We make inspection equipment and sell it from a catalogue to contractors who check storage tanks.
They need a walk-behind magnetic flux leakage scanner that finds corrosion in steel tank floors.

1. Scan a path at least 250 mm wide on plate of 6 to 20 mm, and tell metal lost from the top from metal lost underneath.
2. Leave no more than 20 mm unscanned beside the tank wall, with the operator still at the handles.
3. Drive itself at 1 m/s on plate up to 10 mm and at 0.5 m/s on 20 mm. Steer under power within a radius of 2.5 m.
4. Cross lap joints 6 mm high. Whatever carries the magnets is rated for 5 kN.
5. Switch its hold on the floor off within 15 s, and let it be released by hand if power fails.
6. Grips between 850 and 1,100 mm above the floor. They must come down to 700 mm or less for work beneath pipes.
7. Operators will lever the machine off the plate. Rate the base of the handle for 560 N m and the handlebar for 180 N m.
8. Pass a 500 mm manway in modules. The whole weighs 57.5 kg, the figure in our lifting plans.
9. Run four hours on one battery, which is changed without tools.
10. Work in dark, damp tanks full of rust scale, with lights and a stop button near the grips.
11. We expect to sell 80 a year. This is a premium product: reliability comes before price, but we won't pay for tooling that 80 a year can't carry.

We have machining, sheet metal, welding and assembly in house. Suppliers offer castings, mouldings, extrusions, printed parts, gears, springs, coatings, cables and circuit boards.

The designer's answer:

**A magnet that must let go**

Thick plate sets the loads. On 20 mm I estimate a pull of 3.6 kN, which is inside the 5 kN rating but far beyond what a person can lift. The field has to switch off.

Electromagnets would do that, but not in this space. A 42 mm neodymium magnet is worth about 1.45 T / μ0 × 0.042 m = 48,000 ampere-turns. A coil in the same 44 mm circle, half of it copper, would carry about 125 A/mm² out and back, over twenty times what it can bear continuously.

I use two rotors instead, each of five N52 cylinders magnetised across. Lying level, each is shorted by its pole shoe and the yoke. A quarter turn sends the flux through the floor. Yoke and poles are mild steel. The end plates are aluminium and the rotor sleeves austenitic stainless, so that they don't shunt the field.

Each rotor has a self-locking worm motor of 15 N m, geared 17:36, which gives 31.8 N m before losses. The worst need, off the plate, is an estimated 29 N m, so this margin is thin. At 11 degrees a second the quarter turn takes 8 s. With no power, a hex key backs out a screw that draws three round keys from the gear, and the rotor falls to off.

**Seeing both faces of the plate**

Two rows of Hall sensors between the poles read the leakage. One row ahead and one behind read reluctance, which responds to the top surface. Each row has 64 sensors at 4.7 mm, so it covers 301 mm. The boards are potted in printed trays above a 1 mm stainless belly plate.

**Three millimetres of air, and a lap joint**

The poles run 4 mm above the floor and the belly plate 3 mm. On a 6 mm step the rear edge of the bridge, 92 mm behind the middle of a 308 mm wheelbase, needs 0.8 × 6 = 4.8 mm. A fixed bridge would strike.

The bridge therefore rises 10 mm on two linked rock shafts, guided by four pins. An indexing plunger holds the lever. At 5 kN it takes 5,000 × 17.3 / 26 = 3.3 kN, or 118 MPa of shear in its 6 mm pin, which also bends across a gap of 1.5 mm.

**Steering against the magnets' pull**

Skid steering would save the knuckles. With 4.2 kN on the wheels and a friction of 0.6, though, it needs at least 0.6 × 4,200 × 0.154 = 390 N m. The two drives can give 2 × 134 × 0.12 = 32 N m.

So the front wheels steer, 10 degrees each way. Twisting two 44 mm tyres under 1.05 kN each takes about 14 N m, and the worm motor gives 18 N m at the knuckle. The front wheels carry the encoders, since undriven wheels slip less.

Each rear wheel has a 150 W motor with a 35:1 planetary head and a toothed belt. It gives 6.3 N m at 203 rpm, so together they pull 2 × 6.3 / 0.047 = 268 N at 1 m/s. I estimate a drag of 160 N at 1 m/s on 10 mm plate, and 260 N at 0.5 m/s on 20 mm. The second leaves only 3%.

**A handle wider than the head**

The handlebar is 510 mm wide and the head about 330 mm, so an upright handle would keep the head from the wall. The column leans 10 degrees sideways on a 44 mm trunnion, which brings the near end of the handlebar to 96 mm from the head's middle. The head's own side is at 163 mm.

The column also tilts back 40 degrees about the axle of two small transport wheels. At 560 N m its latch pin, about 41 mm from that axle, takes 13.7 kN. Bending peaks just inside the latch block, 13.8 mm from the load, and puts 13,700 × 13.8 / 402 = 470 MPa in the 16 mm pin, so it is hardened stainless. The foot axle, also 16 mm thick, takes about half the load on each side and bends at 7,000 × 14.5 / 402 = 250 MPa. That is near the yield of 303 stainless, so the axle is of 420, bought tempered to a yield of 600 MPa. The trunnion sees 67 MPa. Each of the two brass bolts that clamp it takes 560 / 0.042 / 2 = 6.7 kN, or 79 MPa in an M12 thread.

One central mast of 50 × 3 mm would be stressed less, at 91 MPa, but it would stand where the batteries and boards go. Two aluminium rails of 35 × 2 mm run outside them. With 622 N at the top, each sees 622 × 718 / 2 / 1,619 = 138 MPa.

Two sprung pawls hold the handlebar. At 180 N m each carries 180 / (2 × 0.033) = 2.7 kN, about 47 MPa of shear in its tooth.

**Power and cables**

The nickel-metal hydride pack holds 28.8 V × 9 Ah = 259 Wh. A second bay stores a spare. Two thumb screws free the panel, and a strap draws the pack out.

Separate cables serve motors and sensors, with M23 and M18 plugs, so they can't be crossed. A drive takes 7 A. Each pole has two cores and two contacts, so an 8 A contact carries 3.5 A. Motors, boards' components, bearings, belts, magnets, plugs, lamps and tablet are bought.

**Making eighty a year**

Moulds for some twenty different covers would never pay at this volume. The covers are printed in PA12, mostly with 2.5 mm walls, and those that show are painted. Printing also allows bosses and undercuts.

Most frame pieces are milled from 6061 plate with holes in their faces and edges, so no castings are needed. Round pieces are turned, and wings, spine and guards are laser cut, most of them then bent. Gears are hobbed, hardened and ground in the bore. The tyres are the one moulding, polyurethane moulded onto the wheels in a simple two-part tool.

**Assembling live magnets**

The rotors can't be magnetised late, so they are stacked on rods on a wooden bench. They slide into thin stainless liners that guide them and later keep scale out. A screw jig must push and hold magnets and rotors, so that no hand comes between them and the steel. The finished bridge goes up into the chassis, and the rock shafts enter the open slots of its lugs as one unit.

For the manway, the link cables unplug, two brass bolts free the column, and the handlebar comes off once its cable is unplugged, its shaft drawn and its pawls lifted.

**Check against the brief**

1. Path: met, 301 mm. Detection and telling top from underside: to be tested.
2. Wall strip: met by geometry, about 13 mm. The last sensors lie 23 mm beyond the magnets, so the flux that the poles' toes bring them has to be worked out and tested. The wall skid's screws are sunk, since button heads would stand 1.65 mm proud and touch first.
3. Speed: to be tested, with almost no reserve on 20 mm plate. Turning radius: 1.8 m at worst by geometry; steering at full pull is to be tested, with 18 N m against about 14.
4. Lap joint: the clearance is met with the bridge raised and the column upright, as the frame stands 9 mm off the floor. Leaned fully, a small wheel hangs only 5 mm up and can strike, so it must sit higher; whether the drives climb the step is to be tested. The 5 kN rating: met by calculation with the bridge down, where four guide pins carry it, the front two at 1.7 kN each, or 56 MPa in 6.2 mm necks that yield at about 240; raised, it is to be tested, as the plunger's pin also bends.
5. Field off in 8 s: to be tested, because of the thin torque margin, once the gears' losses are worked out. Hand release: provided, but to be tested at full field.
6. Grips: met, 959 mm, and 600 mm with the column down and the handlebar up. Standing by its own weight when lowered: missed. The machine needs an estimated 450 N from the magnets, so a tilt sensor keeps the field on. The column must be raised before any hand release. A folding leg with a castor must carry the lowered column without the magnets; its reach, its weight and its clearance over lap joints have to be worked out.
7. Base of the handle: met by calculation, with the rails at half the 276 MPa yield of 6061. Handlebar: not shown. The pawls' teeth hold, but their 8 mm screws bend at 2,700 × 5 / 50 = 270 MPa and must be ordered to a strength class that bears it.
8. Manway: met; the head's section of about 330 × 200 mm has a diagonal of 386 mm, and end on, the column without its tablet fits a circle of about 440 mm, the handlebar one of 300 mm. Mass: missed. I estimate 26.5 kg for the bridge, 15.5 for the chassis, 4.5 for the battery and 18.3 for the rest, 65 kg in all, or 4.5 more with a spare battery aboard. So 7.5 kg must come off, and the leg's weight besides; the savings have to be worked out in every module, against its loads, and in yoke and poles against their flux as well. Until then it mustn't be lifted by plans made for 57.5 kg.
9. Four hours: missed in heavy work. At 65 W, on 6 mm plate with the tablet on its own cells, it runs 4.0 h on a new pack, with nothing over for wear. At 110 W, on 10 mm with the tablet charging, 2.4 h. That needs a lithium-ion pack of at least 110 × 4 / 0.8 = 550 Wh, to last as long when worn to 80%; its fit in the bay and its fire protection have to be worked out. Battery change without tools: met.
10. Lights and stop button: met, the button about 180 mm from the right grip. Sealing against damp and scale: to be tested.
11. Volume: met, with no tooling beyond the tyre mould and jigs. Price: not costed. Reliability: not shown; the lives of bearings, belts, gears and tyres have to be worked out.

The model below has no leg, weight savings, lithium-ion pack, higher small wheels, strength class for the pawls' screws or jig yet. All but the jig hold up its release; the jig, whose forces have to be worked out, must be ready before the first rotor is stacked.

design.py (build123d, millimetres) builds the pieces and their assembly, and ends with product, the parts list, where each made piece names the folder of its shop programs. Its other words: bodies: what moves as one, the first standing still; joins: how the copies of a body hold; joints: a tree, each at 0 in the pose drawn; stops: copies that meet at the end of a range; loops: pins that close a linkage; couples: gears, screws, belts and cables; rolls: how it runs on the floor; springs: their two ends; cables: drawn only; order: each copy with the way it comes from, and how far; show: about six seconds of the product at work; along: threaded on before the wire is fixed; carries: the load of its use; yearly: how many are made in a year; spec: the ratings, loads, sizes and flows of such a product; drives: what moves each axis; tools: tool points with their payload. Part 1 of 6:

FILE: design.py
"""Walk-behind magnetic flux leakage scanner for tank floors: scanning head, foot, column, handlebar, dock and tablet."""

from functools import cache
from math import acos, asin, atan2, cos, degrees, hypot, pi, radians, sin, tan

from build123d import *

# x points to the rear and +y to the machine's right; the origin lies on the floor under the magnet bridge.

X, Y, Z = Vector(1, 0, 0), Vector(0, 1, 0), Vector(0, 0, 1)
CUT, KEEP = Mode.SUBTRACT, Mode.INTERSECT
SIDES = (-1, 1)  # left, right


def polar(radius, angle, centre=(0, 0)):
    return centre[0] + radius * cos(radians(angle)), centre[1] + radius * sin(radians(angle))


def bearing_to(a, b):
    return degrees(atan2(b[1] - a[1], b[0] - a[0]))


def meet(a, from_a, b, from_b):
    """The point at those distances from a and b, to the right of the line between them."""
    apart = hypot(b[0] - a[0], b[1] - a[1])
    return polar(from_a, bearing_to(a, b) - degrees(acos((from_a**2 + apart**2 - from_b**2) / (2 * from_a * apart))), a)


def facing(way, *points):
    """Seats of screws or mouths of holes: each a point, and the way out of the work."""
    return [(Vector(p), way) for p in points]


def both(seats):
    """Those seats on the left, then on the right."""
    return [(Vector(p.X, s * p.Y, p.Z), Vector(w.X, s * w.Y, w.Z)) for s in SIDES for p, w in seats]


def carried(seats, *frames):
    return [((f * Pos(p)).position, (f * Pos(w)).position - f.position) for f in frames for p, w in seats]


def whole(half):
    """An outline from its half on +y."""
    return [*half, *((c[0], -c[1], *c[2:]) for c in reversed(half))]


def even(half):
    """An outline from its half on +x."""
    return [*half, *((-c[0], *c[1:]) for c in reversed(half))]


# ---- Threads (ISO 261), clearance holes (ISO 273) and heads
PITCH = {3: 0.5, 4: 0.7, 5: 0.8, 6: 1, 8: 1.25, 10: 1.5, 12: 1.75}
TAP_DRILL = {3: 2.5, 4: 3.3, 5: 4.2, 6: 5, 8: 6.8, 10: 8.5, 12: 10.2}
CLEARANCE = {3: 3.4, 4: 4.5, 5: 5.5, 6: 6.6, 8: 9, 10: 11, 12: 13.5}
COUNTERBORE = {3: 6.5, 4: 8.2, 5: 9.5, 6: 11, 8: 15, 10: 18}
CAP_HEAD = {3: 5.5, 4: 7, 5: 8.5, 6: 10, 8: 13, 10: 16}
BUTTON_HEAD = {3: 5.7, 4: 7.6, 5: 9.5, 6: 10.5}
SUNK_HEAD = 2.24  # ISO 10642, in diameters
LEAD = 0.5  # lead-in chamfer
RUNNING = 0.04  # play of a running fit, off the shaft
PIN_PRESS = 0.02  # a hole that holds a dowel pin by its fit alone takes an undersize reamer
BEARING_GRIP = 0.02  # an outer ring's seat is N7
TIGHT, CLOSING = 0.04, 0.03  # interference of a pressed bush, and how much its bore closes by it
KEYWAY = {2: 2.04, 4: 4.06}  # a hub that slides over a motor's key: DIN 6885, D10
PIN_FLOAT = 0.5  # of two locating pins, the second lies in a slot, so much longer each way
GAP = 0.3  # between printed pieces
WALL, SEAM = 2.5, 1  # printed shells
INSERT_LENGTH = 6

# ---- Wheels and hubs; along a hub, z runs outward from the carrier's seat
AXLE_X, WHEEL_D, WHEEL_FROM, WHEEL_TO = 154, 94, 11, 57
AXLE_Z = WHEEL_D / 2
RIM_D, CUP_D, WEB_AT, WHEEL_PCD = 86, 76, 47, 28
FRAME_IN, FRAME_OUT = 76, 86  # faces of the side plates
PLATE = FRAME_OUT - FRAME_IN
HUB_BEARING = (15, 32, 9)  # 6002
HUB_BEARING_AT = (-4, 29)
SPIGOT_D, CARRIER_FLANGE_D, CARRIER_FLANGE, CARRIER_D, CARRIER_END, CARRIER_PCD = 38, 62, 6, 42, 38, 52
REAR_NUT_AT, FRONT_NUT_AT, AXLE_KEY_AT, AXLE_KEY = -30, -48.5, -18, 20
HUBS = [Plane((x, s * FRAME_OUT, AXLE_Z), X, s * Y).location for x in (-AXLE_X, AXLE_X) for s in SIDES]
CARRIER_SEATS = facing(Z, *((*polar(CARRIER_PCD / 2, a), CARRIER_FLANGE) for a in range(45, 360, 90)))
WHEEL_SEATS = facing(Z, *((*polar(WHEEL_PCD / 2, a), WHEEL_TO) for a in range(0, 360, 60)))

# ---- Drive: 200-5MGT belts on pulleys of 18 teeth
BELT_CENTRES, PULLEY_D, PULLEY_TEETH, BELT_FROM, BELT_WIDTH = 55, 27.5, 18, 56.5, 15
BELT_ANGLES = (136, 87)  # left, right
DRIVE_AT = [polar(BELT_CENTRES, a, (AXLE_X, AXLE_Z)) for a in BELT_ANGLES]
MOTOR_FACE, MOTOR_PLATE, MOTOR_D, MOTOR_LENGTH, MOTOR_PCD, MOTOR_PILOT = 44, 8, 42, 118, 35, 25
MOTOR_TAIL_D, MOTOR_SHAFT, MOTOR_TRAVEL = 40, (12, 27, 19.5, 14), (-3, 1)  # shaft: diameter, length, its key's middle and length; travel: to fit the belt, and to tighten it
DRIVES = [Plane((x, s * MOTOR_FACE, z), X, s * Y).location for s, (x, z) in zip(SIDES, DRIVE_AT)]
MOTOR_SEATS = facing(Z, *((*polar(MOTOR_PCD / 2, a), MOTOR_PLATE) for a in range(45, 360, 90)))
PULLEY_SEATS = facing(-X, (-PULLEY_D / 2, 0, BELT_WIDTH / 2))  # the motor pulley's set screw lies opposite the key, below a tooth gap
SPACER_SEATS = facing(Y, (104, FRAME_OUT, 52), (126, FRAME_OUT, 114))

# ---- Worm gearmotors of the steering and, a size larger, of the magnets
WORM_WIDTH, WORM_PILOT = 40, 30
WORM_BOX, WORM_DEPTH, WORM_END, WORM_SHAFT = (-18, 40), 34, 84, (8, 21, 9.5, 16)
MAGNET_BOX, MAGNET_DEPTH, MAGNET_END, MAGNET_SHAFT = (-20, 42), 38, 92, (12, 25, 12, 18)
WORM_HOLES = [(x, y) for x in (20, 34) for y in (-14, 14)]

# ---- Steering
KINGPIN_Y, KNUCKLE_X, KNUCKLE_Z, KNUCKLE_DEPTH, ARM, ARM_THICK, STEER = 66, 26, 24, 28, 40, 12, 10
ARM_Y = round(KINGPIN_Y * (1 - ARM / (2 * AXLE_X)), 1)  # Ackermann: the arms point at the rear axle's middle
THRUST, LINK_THICK = 2, 5.8
SHOULDER_D, SHOULDER_THREAD = 8, 11  # shoulder screws with M6, to ISO 7379
BOTTOM_Z, STEER_PLATE_Z, STEER_FLOOR = (11, 21), (73, 93), 81
STEER_CRANK, STEER_CRANK_Z, CRANK_HUB = 22, (64, 72), 8
TIE_X, TIE_Z = -AXLE_X + ARM, AXLE_Z + ARM_THICK / 2
STEER_AT = (TIE_X - STEER_CRANK, -33)
STEER_MOTOR = Plane((*STEER_AT, STEER_FLOOR), Y, -Z).location
STEER_MOTOR_SEATS = carried(facing(Z, *((x, y, STEER_FLOOR - STEER_PLATE_Z[0]) for x, y in WORM_HOLES)), STEER_MOTOR)
ENCODER_SEATS = facing(-Z, (-21, 0, -KNUCKLE_DEPTH - 3), (21, 0, -KNUCKLE_DEPTH - 3))

# ---- Chassis
DECK_X, DECK_Z = (-103, 93), (90, 100)
REAR_WALL, REAR_Z, LEDGE_END, LEDGE_Z, LEDGE_Y = (179, 191), (20, 104), 246, 50, 52
SIDE_OUTLINE = [(-208, 9, 2), (-192, 9, 2), (-192, 80, 4), (-116, 80, 4), (-116, 9, 2), (-94, 9, 2), (-94, 91, 4), (94, 91, 4), (94, 20, 4), (125, 14, 20),
                (194, 20, 3), (194, 104, 3), (134, 122, 10), (-70, 122, 10), (-140, 95, 10), (-184, 95, 10), (-208, 80, 3)]
side_seats = lambda *points: facing(Y, *((x, FRAME_OUT, z) for x, z in points))
DECK_SEATS = side_seats((-75, 97), (-25, 97), (10, 97), (78, 97))
REAR_SEATS = side_seats((185, 30), (185, 70), (185, 96))
STEER_PLATE_SEATS = side_seats((-169, 87.5), (-116, 87.5))
BOTTOM_SEATS = side_seats((-200, 16), (-105, 16))
NOSE_SEATS = side_seats((-200, 47), (-200, 60))
FRAME_DOWELS = facing(Y, (-142, FRAME_IN, 87), (-50, FRAME_IN, 96.5), (185, FRAME_IN, 83), (185, FRAME_IN, 43))
DECK_RIB, DECK_RIB_Z = 14, 103  # raised edges that take the side screws
MOTOR_PLATE_SEATS = facing(X, *((REAR_WALL[1], MOTOR_FACE + MOTOR_PLATE / 2, z) for z in (58, 76)))
GUARD_TOP, GUARD_SHEET, BELT_COVER_Z, SPACER_D = 24, 1.5, (95, 125.5), 10
GUARD_SEATS = facing(-Z, *((x, MOTOR_FACE + MOTOR_PLATE / 2, GUARD_TOP - GUARD_SHEET) for x in (130, 156)))
WING_CABLE_AT = (58, 111)
JUNCTION_BOARD, JUNCTION_HOLES, JUNCTION_SPACER = (44, 45), [(-18, 0), (18, 0)], 8
JUNCTIONS = [Pos(-5, s * 52.5, DECK_Z[1] + JUNCTION_SPACER) for s in SIDES]  # sensors, motors
JUNCTION_SEATS = carried(facing(Z, *((x, y, 0) for x, y in JUNCTION_HOLES)), *JUNCTIONS)
SENSOR_PLUGS = {"link": (0, 0), "front leakage": (-10, 17.5), "rear leakage": (10, 17.5), "front reluctance": (-10, 9), "rear reluctance": (10, 9),
                "left encoder": (-10, -9), "right encoder": (10, -9), "front angle": (-10, -17.5), "rear angle": (10, -17.5)}
MOTOR_PLUGS = {"link": (0, -14), "left drive": (-6.5, -1), "right drive": (6.5, -1), "steering": (0, 10), "rear magnet": (-14, 10), "front magnet": (14, 10), "left lamp": (-8, 18), "right lamp": (8, 18)}

# ---- Nose
NOSE_Z, NOSE_TIP, LAMP_FACE, LAMP_Y, LAMP_Z, LAMP_DEPTH, LAMP_WAY_Y = (40, 80), -244, -226, 62, 61, 12, 66
NOSE_HALF = [(NOSE_TIP, 42, 14), (LAMP_FACE, 45, 4), (LAMP_FACE, FRAME_IN, 2), (-187, FRAME_IN), (-187, 56, 6), (-178, 44, 6)]
GRIP_HOLE_HALF = [(-224, 40, 10), (-184, 48, 14)]
LAMP_SEATS = facing(-X, *((LAMP_FACE - LAMP_DEPTH + 3, LAMP_Y + y, LAMP_Z - 11) for y in (-8, 8)))
NOSE_CAP_SEATS = facing(-Z, (-211, 56, NOSE_Z[1] - 10))
NOSE_CAP_CORNERS = [(NOSE_TIP, 30, 80), (-238, 44, 80), (-222, 75, 80), (-182.3, 75, 80), (-242, 29, 86), (-235, 43, 89), (-219, 70, 88), (-182.3, 75, 100), (-182.3, 54, 108), (-212, 50, 98)]

# ---- Magnet bridge
BRIDGE_IN, BEARING_PLATE, CAP_DEPTH, CAP_POCKET = 136, 10, 16, 12.5
CAP_FACE = BRIDGE_IN + BEARING_PLATE
BRIDGE_OUT = CAP_FACE + CAP_DEPTH
POLE_GAP, POLE_TOP, POLE_IN, YOKE_X, YOKE_Z, YOKE_RELIEF = 4, 36, 22, 88, (48, 80), 54
TOE_Y, TOE_TOP = 152, 10.5  # the poles' toes carry the flux out to the last sensors
END_OUTLINE = [(-92, POLE_GAP, 3), (92, POLE_GAP, 3), (92, 95, 14), (61, 124, 20), (0, 128, 300), (-61, 124, 20), (-92, 95, 14)]
ROTOR_X, ROTOR_Z, ROTOR_D, ROTOR_GAP, SLEEVE_END, SLEEVE_BORE = 52, 42, 44, 0.5, 133.5, 42
LINER_D, LINER_WALL, LINER_END, TUNNEL_D = 46, 0.5, BRIDGE_IN - 0.2, 46.1
MAGNET_D, MAGNET_LENGTH, MAGNET_COUNT = 41.9, 50, 5  # sold as 42, ground 0.1 under
STACK_HOLES, STACK_ROD, STACK_NUT_AT = [polar(14.5, s * 80) for s in SIDES], 269, -5  # both lie toward north, so a magnet threads on one way round only
ROTOR_BEARING, ROTOR_FLOAT = (17, 30, 7), 1.5  # 6903; the one at the sensed end floats on a wave spring
INDICATOR_D, INDICATOR_THICK = 26, 5
KEY_D, KEY_LENGTH, ROTOR_KEYS = 5, 16, [polar(ROTOR_BEARING[0] / 2, a) for a in (60, 180, 300)]  # round keys, half in the journal and half in the gear
IDLER_BEARING, PINION_BUSH = (10, 14, 10), (12, 14, 3.8)  # the first is an HK 1010
IDLER_BORE = IDLER_BEARING[1] - 0.025  # P6
MODULE, PINION_TEETH, IDLER_TEETH, WHEEL_TEETH, BACKLASH, GEAR_FROM, GEAR_WIDTH = 1.5, 17, 24, 36, 0.12, 11, 10  # from the bearing plate's inner face
GEAR_TO = GEAR_FROM + GEAR_WIDTH
JOURNAL_END, NUT_WELL, CAP_BOSS, CAP_BORE = GEAR_TO - 0.3, (10, 3.2), GEAR_TO + 0.2, 4
PINION_AT, DRIVEN_AT = (-32, 101), (-ROTOR_X, ROTOR_Z)
IDLER_AT = meet(DRIVEN_AT, MODULE * (WHEEL_TEETH + IDLER_TEETH) / 2, PINION_AT, MODULE * (PINION_TEETH + IDLER_TEETH) / 2)
ENDS = [Location(), Rot(0, 0, 180)]  # the right end drives the front rotor, the left end the rear one
on_end = lambda point, turn=0: Plane((point[0], BRIDGE_IN, point[1]), X, Y).location * Rot(0, 0, -turn)
end_seats = lambda y, *points: facing(Y, *((x, y, z) for x, z in points))
YOKE_SEATS = end_seats(CAP_FACE, (-78, 68), (0, 68), (78, 68))
POLE_SEATS = end_seats(CAP_FACE, *even([(28.5, 19), (65, 17.5)]))
POLE_DOWEL_AT, YOKE_DOWEL_AT, CAP_DOWEL_AT = (81, 31), (44, 72), (86, 56)
BRIDGE_DOWELS = end_seats(BRIDGE_IN, *even([POLE_DOWEL_AT, YOKE_DOWEL_AT]))
CAP_DOWELS = end_seats(CAP_FACE, CAP_DOWEL_AT)
CAP_LOW_SEATS, CAP_HIGH_SEATS = end_seats(BRIDGE_OUT, *even([(82, 22)])), end_seats(BRIDGE_OUT, *even([(53, 110)]))
MAGNET_MOTOR_SEATS = end_seats(CAP_FACE, *((PINION_AT[0] + x, PINION_AT[1] + z) for x, z in WORM_HOLES))
SKID_SEATS = end_seats(BRIDGE_OUT + 1, *even([(15, 23)]))
PINION_HUB, PINION_FROM = 21, 2.5
PINION_SEATS = facing(-X, (-PINION_HUB / 2, 0, 6.5))
ANGLE_EARS = [polar(21, a, (ROTOR_X, ROTOR_Z)) for a in (0, 180)]
ANGLE_SEATS = end_seats(CAP_FACE + 2, *ANGLE_EARS)
WING_FROM, WING_SHEET, WING_TOP, WING_BEVEL, WING_RADIUS = 88, 1.5, 124, 31, 3
WING_SEATS = [(Vector(s * (YOKE_X + WING_SHEET), y, 62), s * X) for s in SIDES for y in (100, 124)]
BELLY_SHEET, BELLY_RADIUS, BELLY_TOP, BELLY_TAB = 1, 1.5, 53.7, (85, 160)  # its sides lap the yoke, on sealant
BELLY_SEATS = facing(X, *((YOKE_X + BELLY_SHEET, y, 27) for y in (-110, -40, 40, 110)))
WING_PATH = [(YOKE_X + WING_SHEET, BELLY_TOP + 0.3), (YOKE_X + WING_SHEET, WING_TOP - WING_BEVEL), (YOKE_X + WING_SHEET - WING_BEVEL, WING_TOP)]
WING_WIDTH = BRIDGE_IN - 0.3 - WING_FROM
BELLY_PATH = [(YOKE_X + BELLY_SHEET, POLE_GAP - BELLY_SHEET), (YOKE_X + BELLY_SHEET, BELLY_TOP)]
BELLY_Y = BRIDGE_IN - 0.2
TRAY_X, TRAY_WIDTH, TRAY_TOP, TRAY_LEDGE = 78.5, 17, 15, 7
HALL_BOARD, BOARD_THICK, HALL_COUNT, HALL_PITCH = (306, 14), 1.6, 64, 4.7
SENSOR_WAY_X, SENSOR_WAY = 81, (8.4, 19)  # it passes a JST GH plug of ten poles
TOOLING_HOLES = [(s * SENSOR_WAY_X, s * 26) for s in SIDES]
POTTING_TOP, HALL_PLUG, HALL_PLUG_Y = TRAY_TOP - 0.5, (15.8, 4.3), 3.9

LIFT, LIFT_CRANK, ROCK_X, ROCK_Z, ROCK_D, LEVER_ANGLE, INDEX_R = 10, 18, (-77, 43), 113, 14, 40, 26
ROCK = degrees(asin(LIFT / 2 / LIFT_CRANK))  # the cranks swing so far to each side of level
LUG_X = [x + 19 for x in ROCK_X]
LINK_WIDTH = 14
LUG_LENGTH, LUG_Y, LUG_FOOT_Y, LUG_FOOT = 20, 12.5, 30, 8
CRANK_Y, CRANK_THICK, BLOCK_Y, LEVER_Y, PLUNGER_Y = 13, 10, (37, 61.5), (62, 74), 56.5
LUG_SEATS = facing(Z, *((0, s * 22, YOKE_Z[1] + LUG_FOOT) for s in SIDES))
LUGS = [Pos(x, 0, 0) for x in LUG_X]
BLOCK_X, BLOCK_FOOT, BLOCK_MID = 25.5, 8, sum(BLOCK_Y) / 2
BLOCK_SEATS = facing(Z, *((s * 20, -6.2, DECK_Z[1] + BLOCK_FOOT - ROCK_Z) for s in SIDES))
BLOCKS = [Pos(x, s * BLOCK_MID, ROCK_Z) * Rot(0, 0, 180 * (s < 0)) for x in ROCK_X for s in SIDES]
CROSS_PIN_LENGTH = 24  # right through the hubs of cranks and lever
CRANK_PIN_WAY = Vector(-1, 0, 1).normalized()
LEVER_WAY = Vector(-sin(radians(LEVER_ANGLE + ROCK)), 0, cos(radians(LEVER_ANGLE + ROCK)))
CROSS_PINS = [(Vector(0, s * (CRANK_Y + CRANK_THICK / 2), 0), CRANK_PIN_WAY) for s in SIDES] + [(Vector(0, sum(LEVER_Y) / 2, 0), LEVER_WAY)]
GUIDES = [(x, s * 50) for x in (-38, 79) for s in SIDES]
GUIDE_TOP, GUIDE_PLAY = 110, 0.2  # four screwed-in pins must pass their bushes at once
ROCKERS = [Pos(x, 0, ROCK_Z) * Rot(0, ROCK, 0) for x in ROCK_X]

# ---- Head cover; rows: x, top, half width of the top, height of the shoulder, half width
COVER_ROWS = [(-182, 108, 54, 98, 82), (-134, 128, 70, 104, 98), (-85, 145, 78, 122, 104), (-40, 148, 82, 130, 104), (108, 148, 82, 130, 104), (191, 130, 72, 112, 96)]
COVER_BOTTOM, COVER_TOP, PORT_Y, PORT_Z, PORT_WALL, WELL_Z, WELL_Y = 96, 148, 26, 145, 108, 128, 45
HOOD_FROM, HOOD_Y, HOOD_TOP = -10, 45.5, 167
COVER_SEATS = facing(Z, (-134, 61, 124.5), (185, 54, 125.5))
HOOD_SEATS = facing(-Z, (58, PORT_Y, COVER_TOP - WALL))
BRACKET_SHEET, BRACKET_FROM, BRACKET_Y = 2, 74.5, 40
PORT_SIZES, PORT_FLAT = ((16, 18), (20, 23)), 0.75  # panel and coupling threads of the sensor link and of the motor link, which cannot be crossed; a flat keeps each socket from turning
BRACKET_SEATS = facing(Z, (81, 28, DECK_Z[1] + BRACKET_SHEET))
PORTS = [Plane((DECK_X[1], s * PORT_Y, PORT_Z), Y, X).location for s in SIDES]
WINDOW_AT = (-71, 56)

# ---- Link cables, and the leads that carry the drives' current; each pole of a drive has two cores, on two contacts
LINK_D = (8, 11)  # sensors, motors; the second is a screened polyurethane hybrid cable, 8 x 0.75 mm2 for the drives and 11 x 0.25 mm2 for the rest
LOOM_D, LOOM_PITCH = 5, 6  # behind each motor socket its wires lie in three sleeves: 4 x 0.75 mm2 for each drive, and 11 x 0.25 mm2
DRIVE_LEAD_D = 6  # 4 x 0.75 mm2, from the junction board to each drive motor
LOGIC_LEAD_D = 5  # from the power board to the acquisition board; 4 x 0.5 mm2 for the rails and their returns, and 4 x 0.14 mm2
SUPPLY_LEAD_D = 6  # sleeved wires from the battery contact to the power board, and on to the motor board; 1 mm2 on each pole of supply and return

# ---- Column; its own x points to the rear and its z up along the rails
LEAN = 14
COLUMN = Pos(265, 0, 52) * Rot(0, LEAN, 0)
TILT_AT, TOP_AT, TILT = (51, 10), (-17, 908), 40
TILT_POINT, TOP_POINT = ((COLUMN * Pos(x, 0, z)).position for x, z in (TILT_AT, TOP_AT))
RAIL_D, RAIL_WALL, RAIL_Y, RAIL_END = 35, 2, 125, 4
LOWER_YOKE_Z, UPPER_YOKE_Z, YOKE_Y = (150, 190), (828, 868), 147.5
UPPER_BEAM, UPPER_SPAN, YOKE_HOLLOW = 25, 86, 33
RAIL_SEATS = facing(Y, *((0, YOKE_Y, z) for z in (164, 180, 838, 854)))
SPINE_X, SPINE_SHEET, SPINE_Y, SPINE_TOP, SPINE_FOOT = 14, 3, 78, 858, -18
SPLIT = SPINE_X + SPINE_SHEET
SPINE_FOOT_SEATS = facing(Z, (-8, 20, LOWER_YOKE_Z[1] + SPINE_SHEET), (-8, 46, LOWER_YOKE_Z[1] + SPINE_SHEET))
SPINE_TOP_SEATS = facing(X, (SPLIT, 14, 851), (SPLIT, 54, 851))

# ---- Foot
FOOT_X, FOOT_Z, FOOT_Y, CLAMP_GAP = (191.3, LEDGE_END), (33, 108), 48, 1
SWIVEL_X, SWIVEL_Z, SWIVEL_SHOULDER, TRUNNION_D, TRUNNION_PILOT = (246.3, 268), (27, 112), 91, 44, 9
SWIVEL_MID = 257
SIDE_LEAN, LEAN_PIN_X, LEAN_PIN_D, LEAN_PIN_R = 10, 206, 10, (10, 34)  # the column leans away from the tank's wall
BOLT_AT, BOLT_TOP, BOLT_SIZE, BOLT_INSERT = (204, 38), 160, 12, (16, 22)  # steel inserts take the bolts
CHEEK, FOOT_AXLE_D, STOP_R, STOP_ANGLE = 14, 16, 45, 176
FOOT_PLATE_Y = (62.5, 76.5)
FOOT_PLATE_OUTLINE = [(-47, -31, 3), (77, -2, 18), (66, 27, 14), (38, 44, 10), (38, LOWER_YOKE_Z[0]), (-26, LOWER_YOKE_Z[0]), (-26, 36, 10), (-50, -19, 3)]
CHEEK_GRIP = 5.5
CHEEK_SEATS = facing(Y, *((SWIVEL_MID, FOOT_Y + CHEEK_GRIP, z) for z in (54, 71)))
CHEEK_DOWELS = facing(Y, *((SWIVEL_MID, FOOT_Y, z) for z in (41, 84)))
QUADRANT_R, QUADRANT_THICK, QUADRANT_END, QUADRANT_GRIP = 50, 26, 42, 11
QUADRANT_SEATS = facing(-X, *((SWIVEL_X[1] - QUADRANT_GRIP, 0, z) for z in (82, 101)))
QUADRANT_DOWEL = facing(X, (SWIVEL_X[1], 0, LEDGE_Z))
BALANCE_Y, POST_EYE = 30, 8  # two springs carry most of the lowered column's weight
POST_SEATS, YOKE_POST_SEATS = facing(Z, (261, BALANCE_Y, SWIVEL_SHOULDER)), facing(-Z, (-2, BALANCE_Y, LOWER_YOKE_Z[0] + YOKE_HOLLOW))
FOOT_PLATE_SEATS = facing(Z, *((x, sum(FOOT_PLATE_Y) / 2, LOWER_YOKE_Z[0] + 26) for x in (-14, 26)))
LATCH_X, LATCH_D, LATCH_STEM, LATCH_TIP, LATCH_LIFT, LATCH_BLOCK_Z, LATCH_SEAT, RING_Z = 30, 16, 12, 42, 17, (61.5, 110), 172, 200
LATCH_BLOCK_SEATS, LATCH_BLOCK_DOWELS = facing(Y, (24, FOOT_PLATE_Y[1], 99)), facing(Y, (24, FOOT_PLATE_Y[0], 70))
SMALL_D, SMALL_Y, SMALL_BORE = 50, (88, 116), 12
ON_TILT = [Plane(TILT_POINT, X, s * Y).location for s in SIDES]

# ---- Column shells; rows: z, front and its half width, start of the side, half width, end of the side, back and its half width
LOWER_ROWS = [(88, -38, 44, -30, 82, 42, 50, 70), (165, -52, 40, -35, 102, 37, 52, 80), (245, -60, 88, -44, 105, 30, 52, 78), (380, -79, 92, -62, 105, 30, 52, 78), (622, -58, 94, -48, 105, 30, 52, 78)]
UPPER_ROWS = [(622, -76, 42, -57, 105, 30, 52, 78), (705, -65, 56, -45, 105, 29, 52, 78), (808, -47, 70, -40, 105, 26, 44, 92), (872, -51, 88, -43, 105, 26, 44, 96), (936, -47, 86, -40, 103, 26, 44, 96)]
LOW_SEAM, HIGH_SEAM, SHELL_TOP = 245, 622, 872
PANEL_LOW, PANEL_STEP, PANEL_CROWN, PANEL_SAG = 166, 65, (-66, -80, -90, -96, -95, -89, -83, -77), 18  # the crown at even steps, and how far it falls to 110 each side
PANEL_HALF = [(38, PANEL_LOW, 25), (79, 218, 50), (97, 330, 300), (97, HIGH_SEAM - 1, 6)]
UPPER_CAP_CORNERS = [(-63, 72, 718), (-61, 100, 665), (47, 100, 665), (52, 86, 700), (48, 92, 874), (-53, 96, 848), (-47, 108, 874), (-58, 92, 765),
                     (-17, 154, 870), (28, 154, 870), (-22, 154, 728), (28, 154, 728), (-24, 126, 672), (24, 126, 672), (-17, 150, 874), (28, 150, 874)]
LOWER_CAP_CORNERS = [(-64, 86, 240), (-54, 105, 250), (-46, 104, 148), (-54, 78, 195), (-38, 72, 88), (-33, 86, 88), (45, 86, 88), (52, 74, 88), (54, 88, 242), (54, 84, 165),
                     (-17, 154, 205), (32, 154, 205), (-17, 154, 143), (30, 154, 143), (-24, 128, 242), (26, 128, 242)]
CAP_PADS = {"upper": facing(-X, (-54, 86, 722), (-47, 99, 805)) + facing(X, (40, 98, 722)), "lower": facing(-X, (-49, 93, 212)) + facing(X, (44, 96, 200))}
SHELL_SCREW_Y, SHELL_SCREW_Z = 90, (212, 280, 580, 660, 790)
SHELL_HOLE, SHELL_SINK = 4.8, 8.5  # ISO 273 coarse, as printed shells scatter over their length
SHELL_SEATS = facing(X, *((SPLIT + 4, SHELL_SCREW_Y, z) for z in SHELL_SCREW_Z))
PANEL_PADS = facing(-X, (-62, 85, 604))
PANEL_DRAFT, PANEL_RIB_Z, PANEL_PEG_AT = 1, (263, 591), (-68, 30)  # it is parted at the lower rib to fit the printer, and the seam is filled
FINGER_SLOT = (70, 9)
HOOK_X, HOOK_Y, HOOK_DROP = (-48.3, -45.8), 15, 5  # the panel hooks into the lower shell
SOCKET_AT, SOCKET_HOOD_Z, SOCKET_FLOOR = (-39, 119.5, 455), 535, 8
SOCKETS = [COLUMN * Plane((SOCKET_AT[0], s * SOCKET_AT[1], SOCKET_AT[2]), s * Y, -Z).location for s in SIDES]
BACK_X, LASER_Z, LASER_X, LASER_Y, LASER_TILT = 52, 575, 76, 14, 4
LASER_HOOD_CORNERS = [(BACK_X, 44, LASER_Z), (BACK_X, 42, 640), (BACK_X, 28, 692), (99, 39, LASER_Z), (87, 35, 632), (65, 23, 686)]
LASER_HOOD_SEATS = facing(-X, (BACK_X - WALL, 20, 655))
LASER_HOOD_PIT = (94, 0, 605)
LASER = Pos(LASER_X, -LASER_Y, LASER_Z) * Rot(0, -LASER_TILT, 0)
STOP_BUTTON, CONTROL_GLAND = (44, 76, 848), (44, 0, 838)

# ---- Battery and boards
BATTERY, BATTERY_Z, BATTERY_Y, BAY_Y, BAY_Z = (72, 72, 372), 235, 38, 77, 232
BAY_LENGTH, BAY_PLAY, BAY_LEAD, PAD_THICK = BATTERY[2] + 3, 0.6, 4, 4.2  # a foam pad takes up the pack's length
SHOE_FLOOR, CONTACT_Z = 12, 270
SHOE_SEATS = facing(X, *((SPLIT, 40, z) for z in (BATTERY_Z - SHOE_FLOOR / 2, BATTERY_Z + BAY_LENGTH + SHOE_FLOOR / 2)))
CONTACT_FLANGE = 3
CONTACT_SEATS = facing(X, *((SPLIT + CONTACT_FLANGE, BATTERY_Y + y, CONTACT_Z) for y in (-20, 20)))
MAIN_BOARD, MAIN_HOLES, STANDOFF = (140, 100), (65, 45), 8
BOARDS = {name: Plane((SPINE_X + STANDOFF, 0, z), Y, X).location for name, z in (("power", 375), ("motor", 535), ("acquisition", 690))}
BOARD_HOLES = [(sx * MAIN_HOLES[0], sy * MAIN_HOLES[1]) for sx in SIDES for sy in SIDES]
BOARD_PEGS = {"power": [(-42.3, 45.3), (-37.6, 45.3), (42.2, -43.5), (33.8, -43.5), (33.7, 43.5), (46.3, 43.5)], "motor": [(65.3, 16.3), (65.3, -6.4), (46.3, -43.5), (33.7, -43.5)],
              "acquisition": [(40, 45.3), (-65.3, -6.3), (-65.3, 16.4), (-37.7, -45.3), (-42.4, -45.3)]}  # of the flat plugs

# ---- Top pivot and handlebar; the handlebar's x points to the rear from the pivot
HANDLE, RAISE = Pos(TOP_POINT), 26
PIVOT_D, LUG_THICK, PIVOT_LUG_Y, SECTOR_R, NOTCH_ANGLE, NOTCH_DEPTH = 12, 12, (33.5, 88), 36, 60, 6.5
PIVOT_LUG_X, PIVOT_SLEEVE_D, THRUST_FLANGE = (-28, -10), 16, 2
DRAW_ANGLE = RAISE / 2  # with the shaft drawn and the pawls lifted, the handlebar comes off this way
PIVOT_LUG_DOWELS = facing(Z, *((x, y + LUG_THICK / 2, UPPER_YOKE_Z[1]) for y in PIVOT_LUG_Y for x in (-19, 1)))
PIVOT_LUG_SEATS = facing(-Z, *((x, y + LUG_THICK / 2, UPPER_YOKE_Z[1] - UPPER_BEAM) for y in PIVOT_LUG_Y for x in PIVOT_LUG_X))
BAR_Z, BAR_CHAMFER, BAR_FRONT, TONGUE_Y, GRIP_X, GRIP_Y, GRIP_D = (9, 35), 4, 66, 33, 222, (52, 206), 30
BAR_MID, BAR_CORNER = sum(BAR_Z) / 2, 4.2
BAR_HALF = [(28, TONGUE_Y, 6), (BAR_FRONT, TONGUE_Y), (BAR_FRONT, 112, 20), (120, 258, 12), (200, 238, 30), (246, 232, 12), (246, GRIP_Y[1], 6), (196, GRIP_Y[1], 10), (143, 219, 8),
            (103, 98, 30), (104, 62, 10), (196, GRIP_Y[0], 30), (244, GRIP_Y[0], 8), (264, 28, 14)]
BAR_POCKET, BAR_FLOOR, BAR_HOLLOW = (92, 212, 43), 12.5, 23
ARM_POCKET = [(71.5, 88, 5), (94, 88, 5), (139, 226, 5), (210, 211.5, 5), (210, 230.5, 5), (123.5, 251.5, 6), (71.5, 111, 14)]
BAR_STOP_R = 16
GRIP_SEATS = facing(Y, (GRIP_X, 218, BAR_MID))
EAR_Y, EAR_BOTTOM = (72, 85.7), -15
EAR_GRIP, EAR_SCREW = BAR_Z[0] - EAR_BOTTOM, 40  # the ears keep their full depth under the screws
EAR_SEATS = facing(-Z, *((x, sum(EAR_Y) / 2, EAR_BOTTOM) for x in (76, 93)))
in_notch = lambda out, across: polar(across, NOTCH_ANGLE + 90, polar(out, NOTCH_ANGLE))
PAWL_AT = in_notch(SECTOR_R, -29)
PAWL_THICK, PAWL_BACK, PAWL_TOP, PAWL_SPRING_Z, PAWL_SPRING_SEAT = 9.8, 61.9, 70, 26, 80  # lifted clear, the pawls' backs meet the handlebar
PAWL_SPRING_BORE, PAWL_GROOVE, PAWL_SLIDE = 7.6, 2, 5.5  # the spring stays straight in its bore, and its end slides in a groove in the pawl
PAWL_SHOULDER, PAWL_SOCKET = 25, 15  # the shoulder screws are let into the handlebar
PAWL_Y = TONGUE_Y + 5
CONSOLE_TOP = 55
CONSOLE_CORNERS = [(73, 52, BAR_Z[1]), (130, 53, BAR_Z[1]), (238, 46, BAR_Z[1]), (257, 25, BAR_Z[1]), (88, 40, CONSOLE_TOP), (180, 43, CONSOLE_TOP), (241, 26, CONSOLE_TOP)]
CONSOLE_SEATS = facing(-Z, (85, -18, BAR_Z[1] - 10), (85, 18, BAR_Z[1] - 10), (244, 0, BAR_Z[1] - 10))
KNOB_AT, DIAL_AT, THUMB_AT = (106, 0), (172, 26), (224, 6)
CONTROL_X, CONTROL_THREAD, CONTROL_PLUG = 122, 12, 46  # the control cable unplugs under the handlebar: M12 x 1 to IEC 61076-2-101
DIAL = (36, 10)
DIAL_SEATS = facing(Z, (0, 0, 3 + DIAL[1]))
KEYS_AT = [(x, s * 28) for s in SIDES for x in (138, 116)]  # the last is the power key
KEY_BOARD, KEY_BOARD_AT, KEY_HOLES = (58, 70), (172, 0, 17), (24, 30)
KEY_BOARD_HOLES = [(sx * KEY_HOLES[0], sy * KEY_HOLES[1]) for sx in SIDES for sy in SIDES]

# ---- Dock and tablet; the dock's -x runs up the screen
SLOPE = 27
DOCK = Pos(TOP_POINT) * Rot(0, SLOPE, 0)
DOCK_Z, DOCK_CHEEK_Y, RECESS_X, RECESS_Y, KNOB_WASHER, KNOB_LENGTH = (38, 44), (118, 132), -73, 50, 4, 21
DOCK_TILT, DOCK_STOP_R, DOCK_STOP_D, COLLAR_D = (-37, 31), 14.5, 8, 42  # the stop pins lie straight down the column from the pivot
DOCK_HALF = [(-46, RECESS_Y, 6), (-4, RECESS_Y, 3), (-4, DOCK_CHEEK_Y[1], 3), (-104, DOCK_CHEEK_Y[1], 10), (-150, 104, 20), (-276, 84, 14), (-296, 34, 10), (-326, 30, 6)]
DOCK_SEATS = facing(Z, *((x, sum(DOCK_CHEEK_Y) / 2, DOCK_Z[1]) for x in (-28, -62)))
CRADLE_SEATS = facing(-Z, (-54, 66, DOCK_Z[0]), (-54, 106, DOCK_Z[0]))
CRADLE_CORNERS = [(-92, 150, 114), (-62, 150, 113), (-96, 177, 106), (-66, 179, 100), (-96, 177, 52), (-66, 175, DOCK_Z[1]), (-96, 174, DOCK_Z[1]), (-2, 134, DOCK_Z[1]), (-18, 138, 70), (-54, 130, 110)]
CRADLE_STEP, CRADLE_NOTCH_Y, CRADLE_CORNER = (-60, 84), [(-88, 88), (-128, -114), (114, 128)], (152, 96)  # a wide step and two notches in its back; the bumpers show at its corners
TABLET_X, TABLET, TABLET_BACK, TABLET_FACE, BUMPER, SCREEN = -190, (228, 312), 56, 104, (6, 14), (158, 211)
TABLET_PORT = (-227, TABLET[1] / 2, 80)
KEYPADS = [(TABLET_X + s * 50, t * 130) for s in SIDES for t in SIDES]
STRAP_BAR_AT, STRAP_BAR, DUST_CAP_AT = (TABLET[0] / 2 + 3.5, 124), (4, 38), (-222, 224, 84)
CATCH_X = -315
GROMMET_AT = (-20, 64)  # in the upper yoke


# ================================================================ Sketches and holes


def level(z):
    return Plane.XY.offset(z)


def side(y):
    """Sketch plane for x and z, at y."""
    return Plane.XZ.offset(-y)


def across(x):
    """Sketch plane for y and z, at x."""
    return Plane.YZ.offset(x)


def outline(plane, corners):
    """A sketch through corners (a, b) or (a, b, radius)."""
    if sum(p[0] * q[1] - q[0] * p[1] for p, q in zip(corners, [*corners[1:], corners[0]])) < 0:
        corners = corners[::-1]
    turns = []
    for before, here, after in zip([corners[-1], *corners], corners, [*corners[1:], corners[0]]):
        come, go = bearing_to(before, here), bearing_to(here, after)
        half, radius = ((go - come + 180) % 360 - 180) / 2, here[2] if len(here) > 2 else 0
        back, bulge = radius * abs(tan(radians(half))), radius / cos(radians(half)) - radius
        turns.append([polar(-back, come, here), polar(bulge, come + half + (90 if half > 0 else -90), here), polar(back, go, here)] if back > 1e-4 else [here[:2]])
    edges = []
    for turn, following in zip(turns, [*turns[1:], turns[0]]):
        edges += [Edge.make_three_point_arc(*turn)] if len(turn) > 1 else []
        edges += [Edge.make_line(turn[-1], following[0])] if (Vector(turn[-1]) - Vector(following[0])).length > 1e-5 else []
    return Sketch([plane * Face(Wire(edges))])


def rectangle(plane, a, b, radius=0):
    """A sketch from a[0] to a[1] and from b[0] to b[1]."""
    return outline(plane, [(p, q, radius)[: 3 if radius else 2] for p, q in ((a[0], b[0]), (a[1], b[0]), (a[1], b[1]), (a[0], b[1]))])


def circles(plane, d, *centres):
    with BuildSketch(plane) as sketch:
        with Locations(*centres):
            Circle(d / 2)
    return sketch.sketch


def slot(plane, a, b, width):
    with BuildSketch(plane) as sketch:
        with Locations(((a[0] + b[0]) / 2, (a[1] + b[1]) / 2)):
            SlotCenterToCenter(hypot(b[0] - a[0], b[1] - a[1]), width, rotation=bearing_to(a, b))
    return sketch.sketch


def pin_slot(plane, at, first, width):
    """For the second of two locating pins; it points at the first."""
    return slot(plane, *(polar(s * PIN_FLOAT, bearing_to(at, first), at) for s in SIDES), width)


def curved_slot(plane, centre, radius, start, sweep, width):
    with BuildSketch(plane) as sketch:
        with BuildLine(mode=Mode.PRIVATE):
            way = CenterArc(centre, radius, start, sweep)
        SlotArc(way, width)
    return sketch.sketch


def lobes(plane, *rounds):
    """The band drawn tight round circles (a, b, radius), listed counter-clockwise."""
    pairs = list(zip(rounds, [*rounds[1:], rounds[0]]))
    outward = [bearing_to(p, q) - degrees(acos((p[2] - q[2]) / hypot(q[0] - p[0], q[1] - p[1]))) for p, q in pairs]
    with BuildSketch(plane) as sketch:
        with BuildLine():
            for (p, q), before, angle in zip(pairs, [outward[-1], *outward], outward):
                CenterArc(p[:2], p[2], before, (angle - before) % 360)
                Line(polar(p[2], angle, p), polar(q[2], angle, q))
        make_face()
    return sketch.sketch


def profile(*corners):
    """Half section of a round piece about z, through corners (diameter, z) or (diameter, z, chamfer)."""
    points = []
    for k, (d, z, *size) in enumerate(corners):
        here = Vector(d / 2, z)
        beside = [Vector(c[0] / 2, c[1]) for c in (corners[k - 1], corners[(k + 1) % len(corners)])]
        points += [here + (p - here).normalized() * size[0] for p in beside] if size else [here]
    return outline(Plane.XZ, [(p.X, p.Y) for p in points])


def tube(bore, d, start, end, edge=0.3):
    return profile((bore, start, edge), (d, start, edge), (d, end, edge), (bore, end, edge))


def rod(d, start, end, edge=0.5):
    return profile((0, start), (d, start, edge), (d, end, edge), (0, end))


def placed(seats):
    return [Plane(p, z_dir=w).location for p, w in seats]


@cache
def cutter(steps):
    with BuildPart() as part:
        revolve(profile((0, -steps[0][1]), *((d, -deep) for d, deep in steps), (0, -steps[-1][1])), Axis.Z)
    return part.part


def stepped(seats, *steps, mode=CUT):
    """A round hole (or boss) under each seat, through steps (diameter, depth)."""
    shape = cutter(steps)
    with Locations(*placed(seats)):
        add(shape, mode=mode)


def drilled(seats, d, end, start=0):
    stepped(seats, (d, start), (d, end))


def boss(seats, d, end, start=0):
    stepped(seats, (d, start), (d, end), mode=Mode.ADD)


def reamed(seats, d, end, start=0, lead=LEAD, through=False):
    """A fitting hole with a lead-in, at both ends if it goes through."""
    stepped(seats, (d + 2 * lead, start), (d, start + lead), *([(d, end - lead), (d + 2 * lead, end)] if through else [(d, end)]))


def clearance(seats, size, grip, sink=0):
    """Clearance hole for a screw, with a counterbore over its seat."""
    stepped(seats, *([(COUNTERBORE[size], -sink), (COUNTERBORE[size], 0)] if sink else []), (CLEARANCE[size], 0), (CLEARANCE[size], grip))


def countersunk(seats, size, grip):
    stepped(seats, (SUNK_HEAD * size, 0), (CLEARANCE[size], (SUNK_HEAD * size - CLEARANCE[size]) / 2), (CLEARANCE[size], grip))


def tapped(seats, size, start, tip):
    """Blind thread for a screw that enters at start and ends at tip: tapped two pitches further, drilled four."""
    thread = tip + 2 * PITCH[size]
    stepped(seats, (size, start), (size, thread), (TAP_DRILL[size], thread), (TAP_DRILL[size], thread + 2 * PITCH[size]))


def insert_holes(seats, size, start):
    drilled(seats, size + 1, start + INSERT_LENGTH + 1.5, start)


def deeper(seats, by):
    return [(p - w * by, w) for p, w in seats]


def inset(points, by):
    """A convex outline, listed counter-clockwise, drawn in by that much."""
    out = []
    for before, here, after in zip([points[-1], *points], points, [*points[1:], points[0]]):
        a, b = bearing_to(before, here), bearing_to(here, after)
        half = (b - a) % 360 / 2
        out.append(polar(by / cos(radians(half)), a + half + 90, here))
    return out


def faceted(corners, wall=0.0, open_to=None):
    """The faceted body through those corners; with a wall, the room inside it, which stays open at the face that looks toward open_to."""
    body = ConvexPolyhedron(corners, mode=Mode.PRIVATE).solid()
    for face in body.faces() if wall else []:
        if open_to is None or face.normal_at().dot(open_to) < 0.999:
            body = body.split(Plane(face.center() - face.normal_at() * wall, z_dir=face.normal_at()), Keep.BOTTOM)
    return body


def zone(x, y, z):
    return Solid.make_box(x[1] - x[0], y[1] - y[0], z[1] - z[0], Plane((x[0], y[0], z[0])))


def paired(corners):
    return [(x, s * y, z) for s in SIDES for x, y, z in corners]


def gear_outline(z, teeth):
    """Involute teeth of 20 degrees, the first on +x."""
    pitch_r = MODULE * teeth / 2
    base, root, tip = pitch_r * cos(radians(20)), pitch_r - 1.25 * MODULE, pitch_r + MODULE
    involute = lambda r: tan(acos(min(base / r, 1))) - acos(min(base / r, 1))
    half = lambda r: degrees((pi * MODULE / 2 - BACKLASH) / (2 * pitch_r) + involute(pitch_r) - involute(r))
    foot = max(base, root)
    radii = [foot + (tip - foot) * f for f in (0, 0.12, 0.35, 0.65, 1)]
    flanks = [[polar(r, way * half(r)) for r in radii] for way in SIDES]
    tooth = [Edge.make_spline([Vector(p) for p in flank]) for flank in flanks] + [Edge.make_line(flanks[0][-1], flanks[1][-1]), Edge.make_line(polar(root, half(foot)), polar(root, 360 / teeth - half(foot)))]
    tooth += [Edge.make_line(polar(root, way * half(foot)), polar(foot, way * half(foot))) for way in SIDES if foot > root]
    return Sketch([level(z) * Face(Wire([edge.rotate(Axis.Z, k * 360 / teeth) for k in range(teeth) for edge in tooth]))])


def meshed(centre, teeth, turn, other, other_teeth):
    """How far the other gear is turned so that its gaps meet this one's teeth."""
    line = bearing_to(centre, other)
    return line + 180 + (line - turn) * teeth / other_teeth + 180 / other_teeth


def keyway(z, width, reach):
    return rectangle(level(z), (0, reach), (-width / 2, width / 2))


def key_outline(x, z, width, length):
    """A parallel key to DIN 6885 A, along z on a shaft's +x side."""
    return slot(across(x), (0, z - (length - width) / 2), (0, z + (length - width) / 2), width)

def bent_strip(plane, path, radius, thickness):
    """Section of a bent sheet; path is its outer face, with the metal to its left."""
    turns = [(bearing_to(b, c) - bearing_to(a, b) + 180) % 360 - 180 for a, b, c in zip(path, path[1:], path[2:])]
    ways = [bearing_to(a, b) for a, b in zip(path, path[1:])]
    inner = [(*polar(thickness / cos(radians(t / 2)), w + t / 2 + 90, p), radius) for p, w, t in zip(path[1:], ways, turns)]
    return outline(plane, [path[0], *((*p, radius + thickness) for p in path[1:-1]), path[-1], polar(thickness, ways[-1] + 90, path[-1]), *inner[::-1], polar(thickness, ways[0] + 90, path[0])])


# ================================================================ Wheels and hubs


def make_wheel():
    with BuildPart() as part:
        revolve(profile((0, WHEEL_TO), (RIM_D + 4, WHEEL_TO, 1), (RIM_D + 4, WHEEL_TO - 2), (RIM_D, WHEEL_TO - 2), (RIM_D, WHEEL_FROM), (CUP_D, WHEEL_FROM, 1), (CUP_D, WEB_AT),
                        (12, WEB_AT, LEAD), (12, WEB_AT + 4), (0, WEB_AT + 4)), Axis.Z)
        countersunk(WHEEL_SEATS, 4, WHEEL_TO - WEB_AT)
    return part.part


def make_tyre():
    with BuildPart() as part:
        revolve(profile((RIM_D, WHEEL_FROM), (WHEEL_D, WHEEL_FROM, 1), (WHEEL_D, WHEEL_TO - 2, 1), (RIM_D, WHEEL_TO - 2)), Axis.Z)
    return part.part


def make_hub_carrier():
    seat, width, (inner, outer) = HUB_BEARING[1] - BEARING_GRIP, HUB_BEARING[2], HUB_BEARING_AT
    with BuildPart() as part:
        revolve(profile((seat, inner, LEAD), (SPIGOT_D - RUNNING, inner, LEAD), (SPIGOT_D - RUNNING, 0), (CARRIER_FLANGE_D, 0, LEAD), (CARRIER_FLANGE_D, CARRIER_FLANGE, LEAD),
                        (CARRIER_D, CARRIER_FLANGE), (CARRIER_D, CARRIER_END, LEAD), (seat, CARRIER_END, LEAD), (seat, outer), (28, outer), (28, inner + width), (seat, inner + width)), Axis.Z)
        clearance(CARRIER_SEATS, 5, CARRIER_FLANGE)
    return part.part


def make_axle(nut_at):
    seat, step, neck = HUB_BEARING[0], HUB_BEARING_AT[0] + 0.5, nut_at + 0.5
    with BuildPart() as part:
        revolve(profile((0, WEB_AT + 3), (12 - RUNNING, WEB_AT + 3, LEAD), (12 - RUNNING, WEB_AT), (40, WEB_AT, LEAD), (40, CARRIER_END + 2, LEAD), (19, CARRIER_END + 2), (19, CARRIER_END),
                        (seat, CARRIER_END), (seat, step, LEAD), (10 - RUNNING, step), (10 - RUNNING, neck, LEAD), (6.2, neck), (6.2, neck - 2), (8, neck - 2), (8, neck - 12, 1), (0, neck - 12)), Axis.Z)
        drilled(WHEEL_SEATS, 4, WHEEL_TO - CARRIER_END - 2, WHEEL_TO - WEB_AT)
        if nut_at == REAR_NUT_AT:
            extrude(key_outline(3.2, AXLE_KEY_AT, 3, AXLE_KEY), 3, dir=X, mode=CUT)
    return part.part


def make_front_axle():
    return make_axle(FRONT_NUT_AT)


def make_rear_axle():
    return make_axle(REAR_NUT_AT)


def make_sleeve(bore, d, length):
    with BuildPart() as part:
        revolve(tube(bore, d, 0, length), Axis.Z)
    return part.part


def make_bearing_spacer():
    return make_sleeve(15.2, 19, HUB_BEARING_AT[1] - HUB_BEARING_AT[0] - HUB_BEARING[2])


def make_encoder_collar():
    return make_sleeve(10.2, 19, KNUCKLE_DEPTH + HUB_BEARING_AT[0] - 0.5)


def make_flanged_bush(bore, d, length, flange_d, flange):
    """Its flange stands on z = 0, and its shank is pressed in below."""
    with BuildPart() as part:
        revolve(profile((bore + CLOSING, -length, LEAD), (d + TIGHT, -length, LEAD), (d + TIGHT, 0), (flange_d, 0), (flange_d, flange, 0.3), (bore + CLOSING, flange, LEAD)), Axis.Z)
    return part.part


# ================================================================ Steering


def make_knuckle():
    """About its hub: z runs outward, and y along the kingpin."""
    pin, end = KINGPIN_Y - FRAME_OUT, ARM_Y - FRAME_OUT
    with BuildPart() as part:
        extrude(outline(side(-ARM_THICK / 2), [(-KNUCKLE_X, 0, 2), (-KNUCKLE_X, -KNUCKLE_DEPTH, 2), (ARM - 9, -KNUCKLE_DEPTH, 5.5), (ARM - 5, end - 7, 4), (ARM + 7, end - 7, 6), (ARM + 7, end + 6, 6),
                                              (KNUCKLE_X, -14, 5), (KNUCKLE_X, 0, 2)]), ARM_THICK, dir=Y)
        extrude(rectangle(side(-KNUCKLE_Z), (-KNUCKLE_X, KNUCKLE_X), (-KNUCKLE_DEPTH, 0), 2), 2 * KNUCKLE_Z, dir=Y)
        stepped(facing(Z, (0, 0, 0)), (SPIGOT_D + 1, 0), (SPIGOT_D, LEAD), (SPIGOT_D, 4.5), (22, 4.5), (22, KNUCKLE_DEPTH))
        reamed(facing(Y, (0, KNUCKLE_Z, pin)), 10 - PIN_PRESS, 2 * KNUCKLE_Z, through=True)  # the kingpins are pressed in
        drilled(facing(Y, (ARM, ARM_THICK / 2, end)), 6, ARM_THICK)
        tapped(CARRIER_SEATS, 5, CARRIER_FLANGE, 16)
        tapped(ENCODER_SEATS, 3, 3, 8)
    return part.part


def make_kingpin_bush():
    return make_flanged_bush(10 + RUNNING, 14, 10, 19, THRUST - 0.1)


def kingpin_seats(z, way):
    return facing(way, *((-AXLE_X, s * KINGPIN_Y, z) for s in SIDES))


def frame_dowel_holes(*numbers):
    reamed(both([FRAME_DOWELS[n] for n in numbers]), 6, 10)


def make_steering_plate():
    low, top = STEER_PLATE_Z
    x, y = STEER_AT
    with BuildPart() as part:
        extrude(rectangle(level(low), (-177, DECK_X[0] - 1), (-FRAME_IN, FRAME_IN)), top - low)
        extrude(rectangle(level(STEER_FLOOR), (x - WORM_WIDTH / 2 - 1, x + WORM_WIDTH / 2 + 1), (y + WORM_BOX[0] - 1, y + WORM_END + 1), 4.5), top - STEER_FLOOR, mode=CUT)
        drilled(facing(Z, (x, y, STEER_FLOOR)), 22, STEER_FLOOR - low)
        drilled(facing(Z, *((-165, s * 22, top) for s in SIDES)), 10, top - low)  # ways for the encoder cables
        reamed(kingpin_seats(low, -Z), 14, top - low)
        countersunk(STEER_MOTOR_SEATS, 4, STEER_FLOOR - low)
        tapped(both(STEER_PLATE_SEATS), 5, PLATE, 20)
        tapped(both(COVER_SEATS[:1]), 4, COVER_SEATS[0][0].Z - top, 40)
        frame_dowel_holes(0)
    return part.part


def make_bottom_plate():
    low, top = BOTTOM_Z
    with BuildPart() as part:
        extrude(outline(level(low), whole([(-96, FRAME_IN), (-207, FRAME_IN), (-207, 54, 3), (-180, 52, 12)])), top - low)
        reamed(kingpin_seats(top, Z), 14, top - low)
        tapped(both(BOTTOM_SEATS), 5, PLATE, 20)
    return part.part


def make_tie_rod():
    with BuildPart() as part:
        extrude(slot(level(0), (0, -ARM_Y), (0, ARM_Y), 18), LINK_THICK)
        reamed(facing(Z, *((0, s * ARM_Y, LINK_THICK) for s in SIDES)), SHOULDER_D, LINK_THICK, lead=0.3)
        extrude(slot(level(0), (-2, STEER_AT[1]), (1.5, STEER_AT[1]), 8.06), LINK_THICK, mode=CUT)
    return part.part


def make_steering_crank():
    """On the motor's shaft, whose key lies on +x."""
    thick = STEER_CRANK_Z[1] - STEER_CRANK_Z[0]
    with BuildPart() as part:
        extrude(lobes(level(0), (0, 0, 10), (0, STEER_CRANK, 7)), thick)
        extrude(circles(level(-CRANK_HUB), 20, (0, 0)), CRANK_HUB)
        reamed(facing(Z, (0, 0, thick)), 8, thick + CRANK_HUB, lead=0.3, through=True)
        reamed(facing(Z, (0, STEER_CRANK, thick)), 8 - PIN_PRESS, thick, lead=0.3)  # the pin is pressed in
        extrude(keyway(-CRANK_HUB, KEYWAY[2], 5), thick + CRANK_HUB, mode=CUT)
        drilled(facing(-Y, (0, -10, thick / 2)), 4, 10)
    return part.part


# ================================================================ Chassis


def make_side_plate(motor_at):
    with BuildPart() as part:
        extrude(outline(side(FRAME_IN), SIDE_OUTLINE), PLATE, dir=Y)
        reamed(side_seats((AXLE_X, AXLE_Z)), SPIGOT_D, PLATE)
        drilled(carried(CARRIER_SEATS, HUBS[3]), 5, CARRIER_FLANGE + PLATE, CARRIER_FLANGE)
        countersunk(DECK_SEATS + STEER_PLATE_SEATS + BOTTOM_SEATS + NOSE_SEATS + SPACER_SEATS, 5, PLATE)
        countersunk(REAR_SEATS, 6, PLATE)
        reamed([(p, -w) for p, w in FRAME_DOWELS[:3]], 6, PLATE, lead=0.3)
        first, second = ((p.X, p.Z) for p, _ in FRAME_DOWELS[2:])  # the rear attachment's two
        extrude(pin_slot(side(FRAME_IN), second, first, 6 + RUNNING), PLATE, dir=Y, mode=CUT)
        screws = [polar(MOTOR_PCD / 2, a, motor_at) for a in range(45, 360, 90)]
        drilled(side_seats(*((x, z) for x, z in screws if x < AXLE_X or z < REAR_Z[1])), 5.5, PLATE)  # a key reaches the motor's screws here, to tighten the belt
        for s in SIDES:  # ways for the cables from the wings
            extrude(slot(side(FRAME_IN), (s * WING_CABLE_AT[0] - 6, WING_CABLE_AT[1]), (s * WING_CABLE_AT[0] + 6, WING_CABLE_AT[1]), 12), PLATE, dir=Y, mode=CUT)
    return part.part
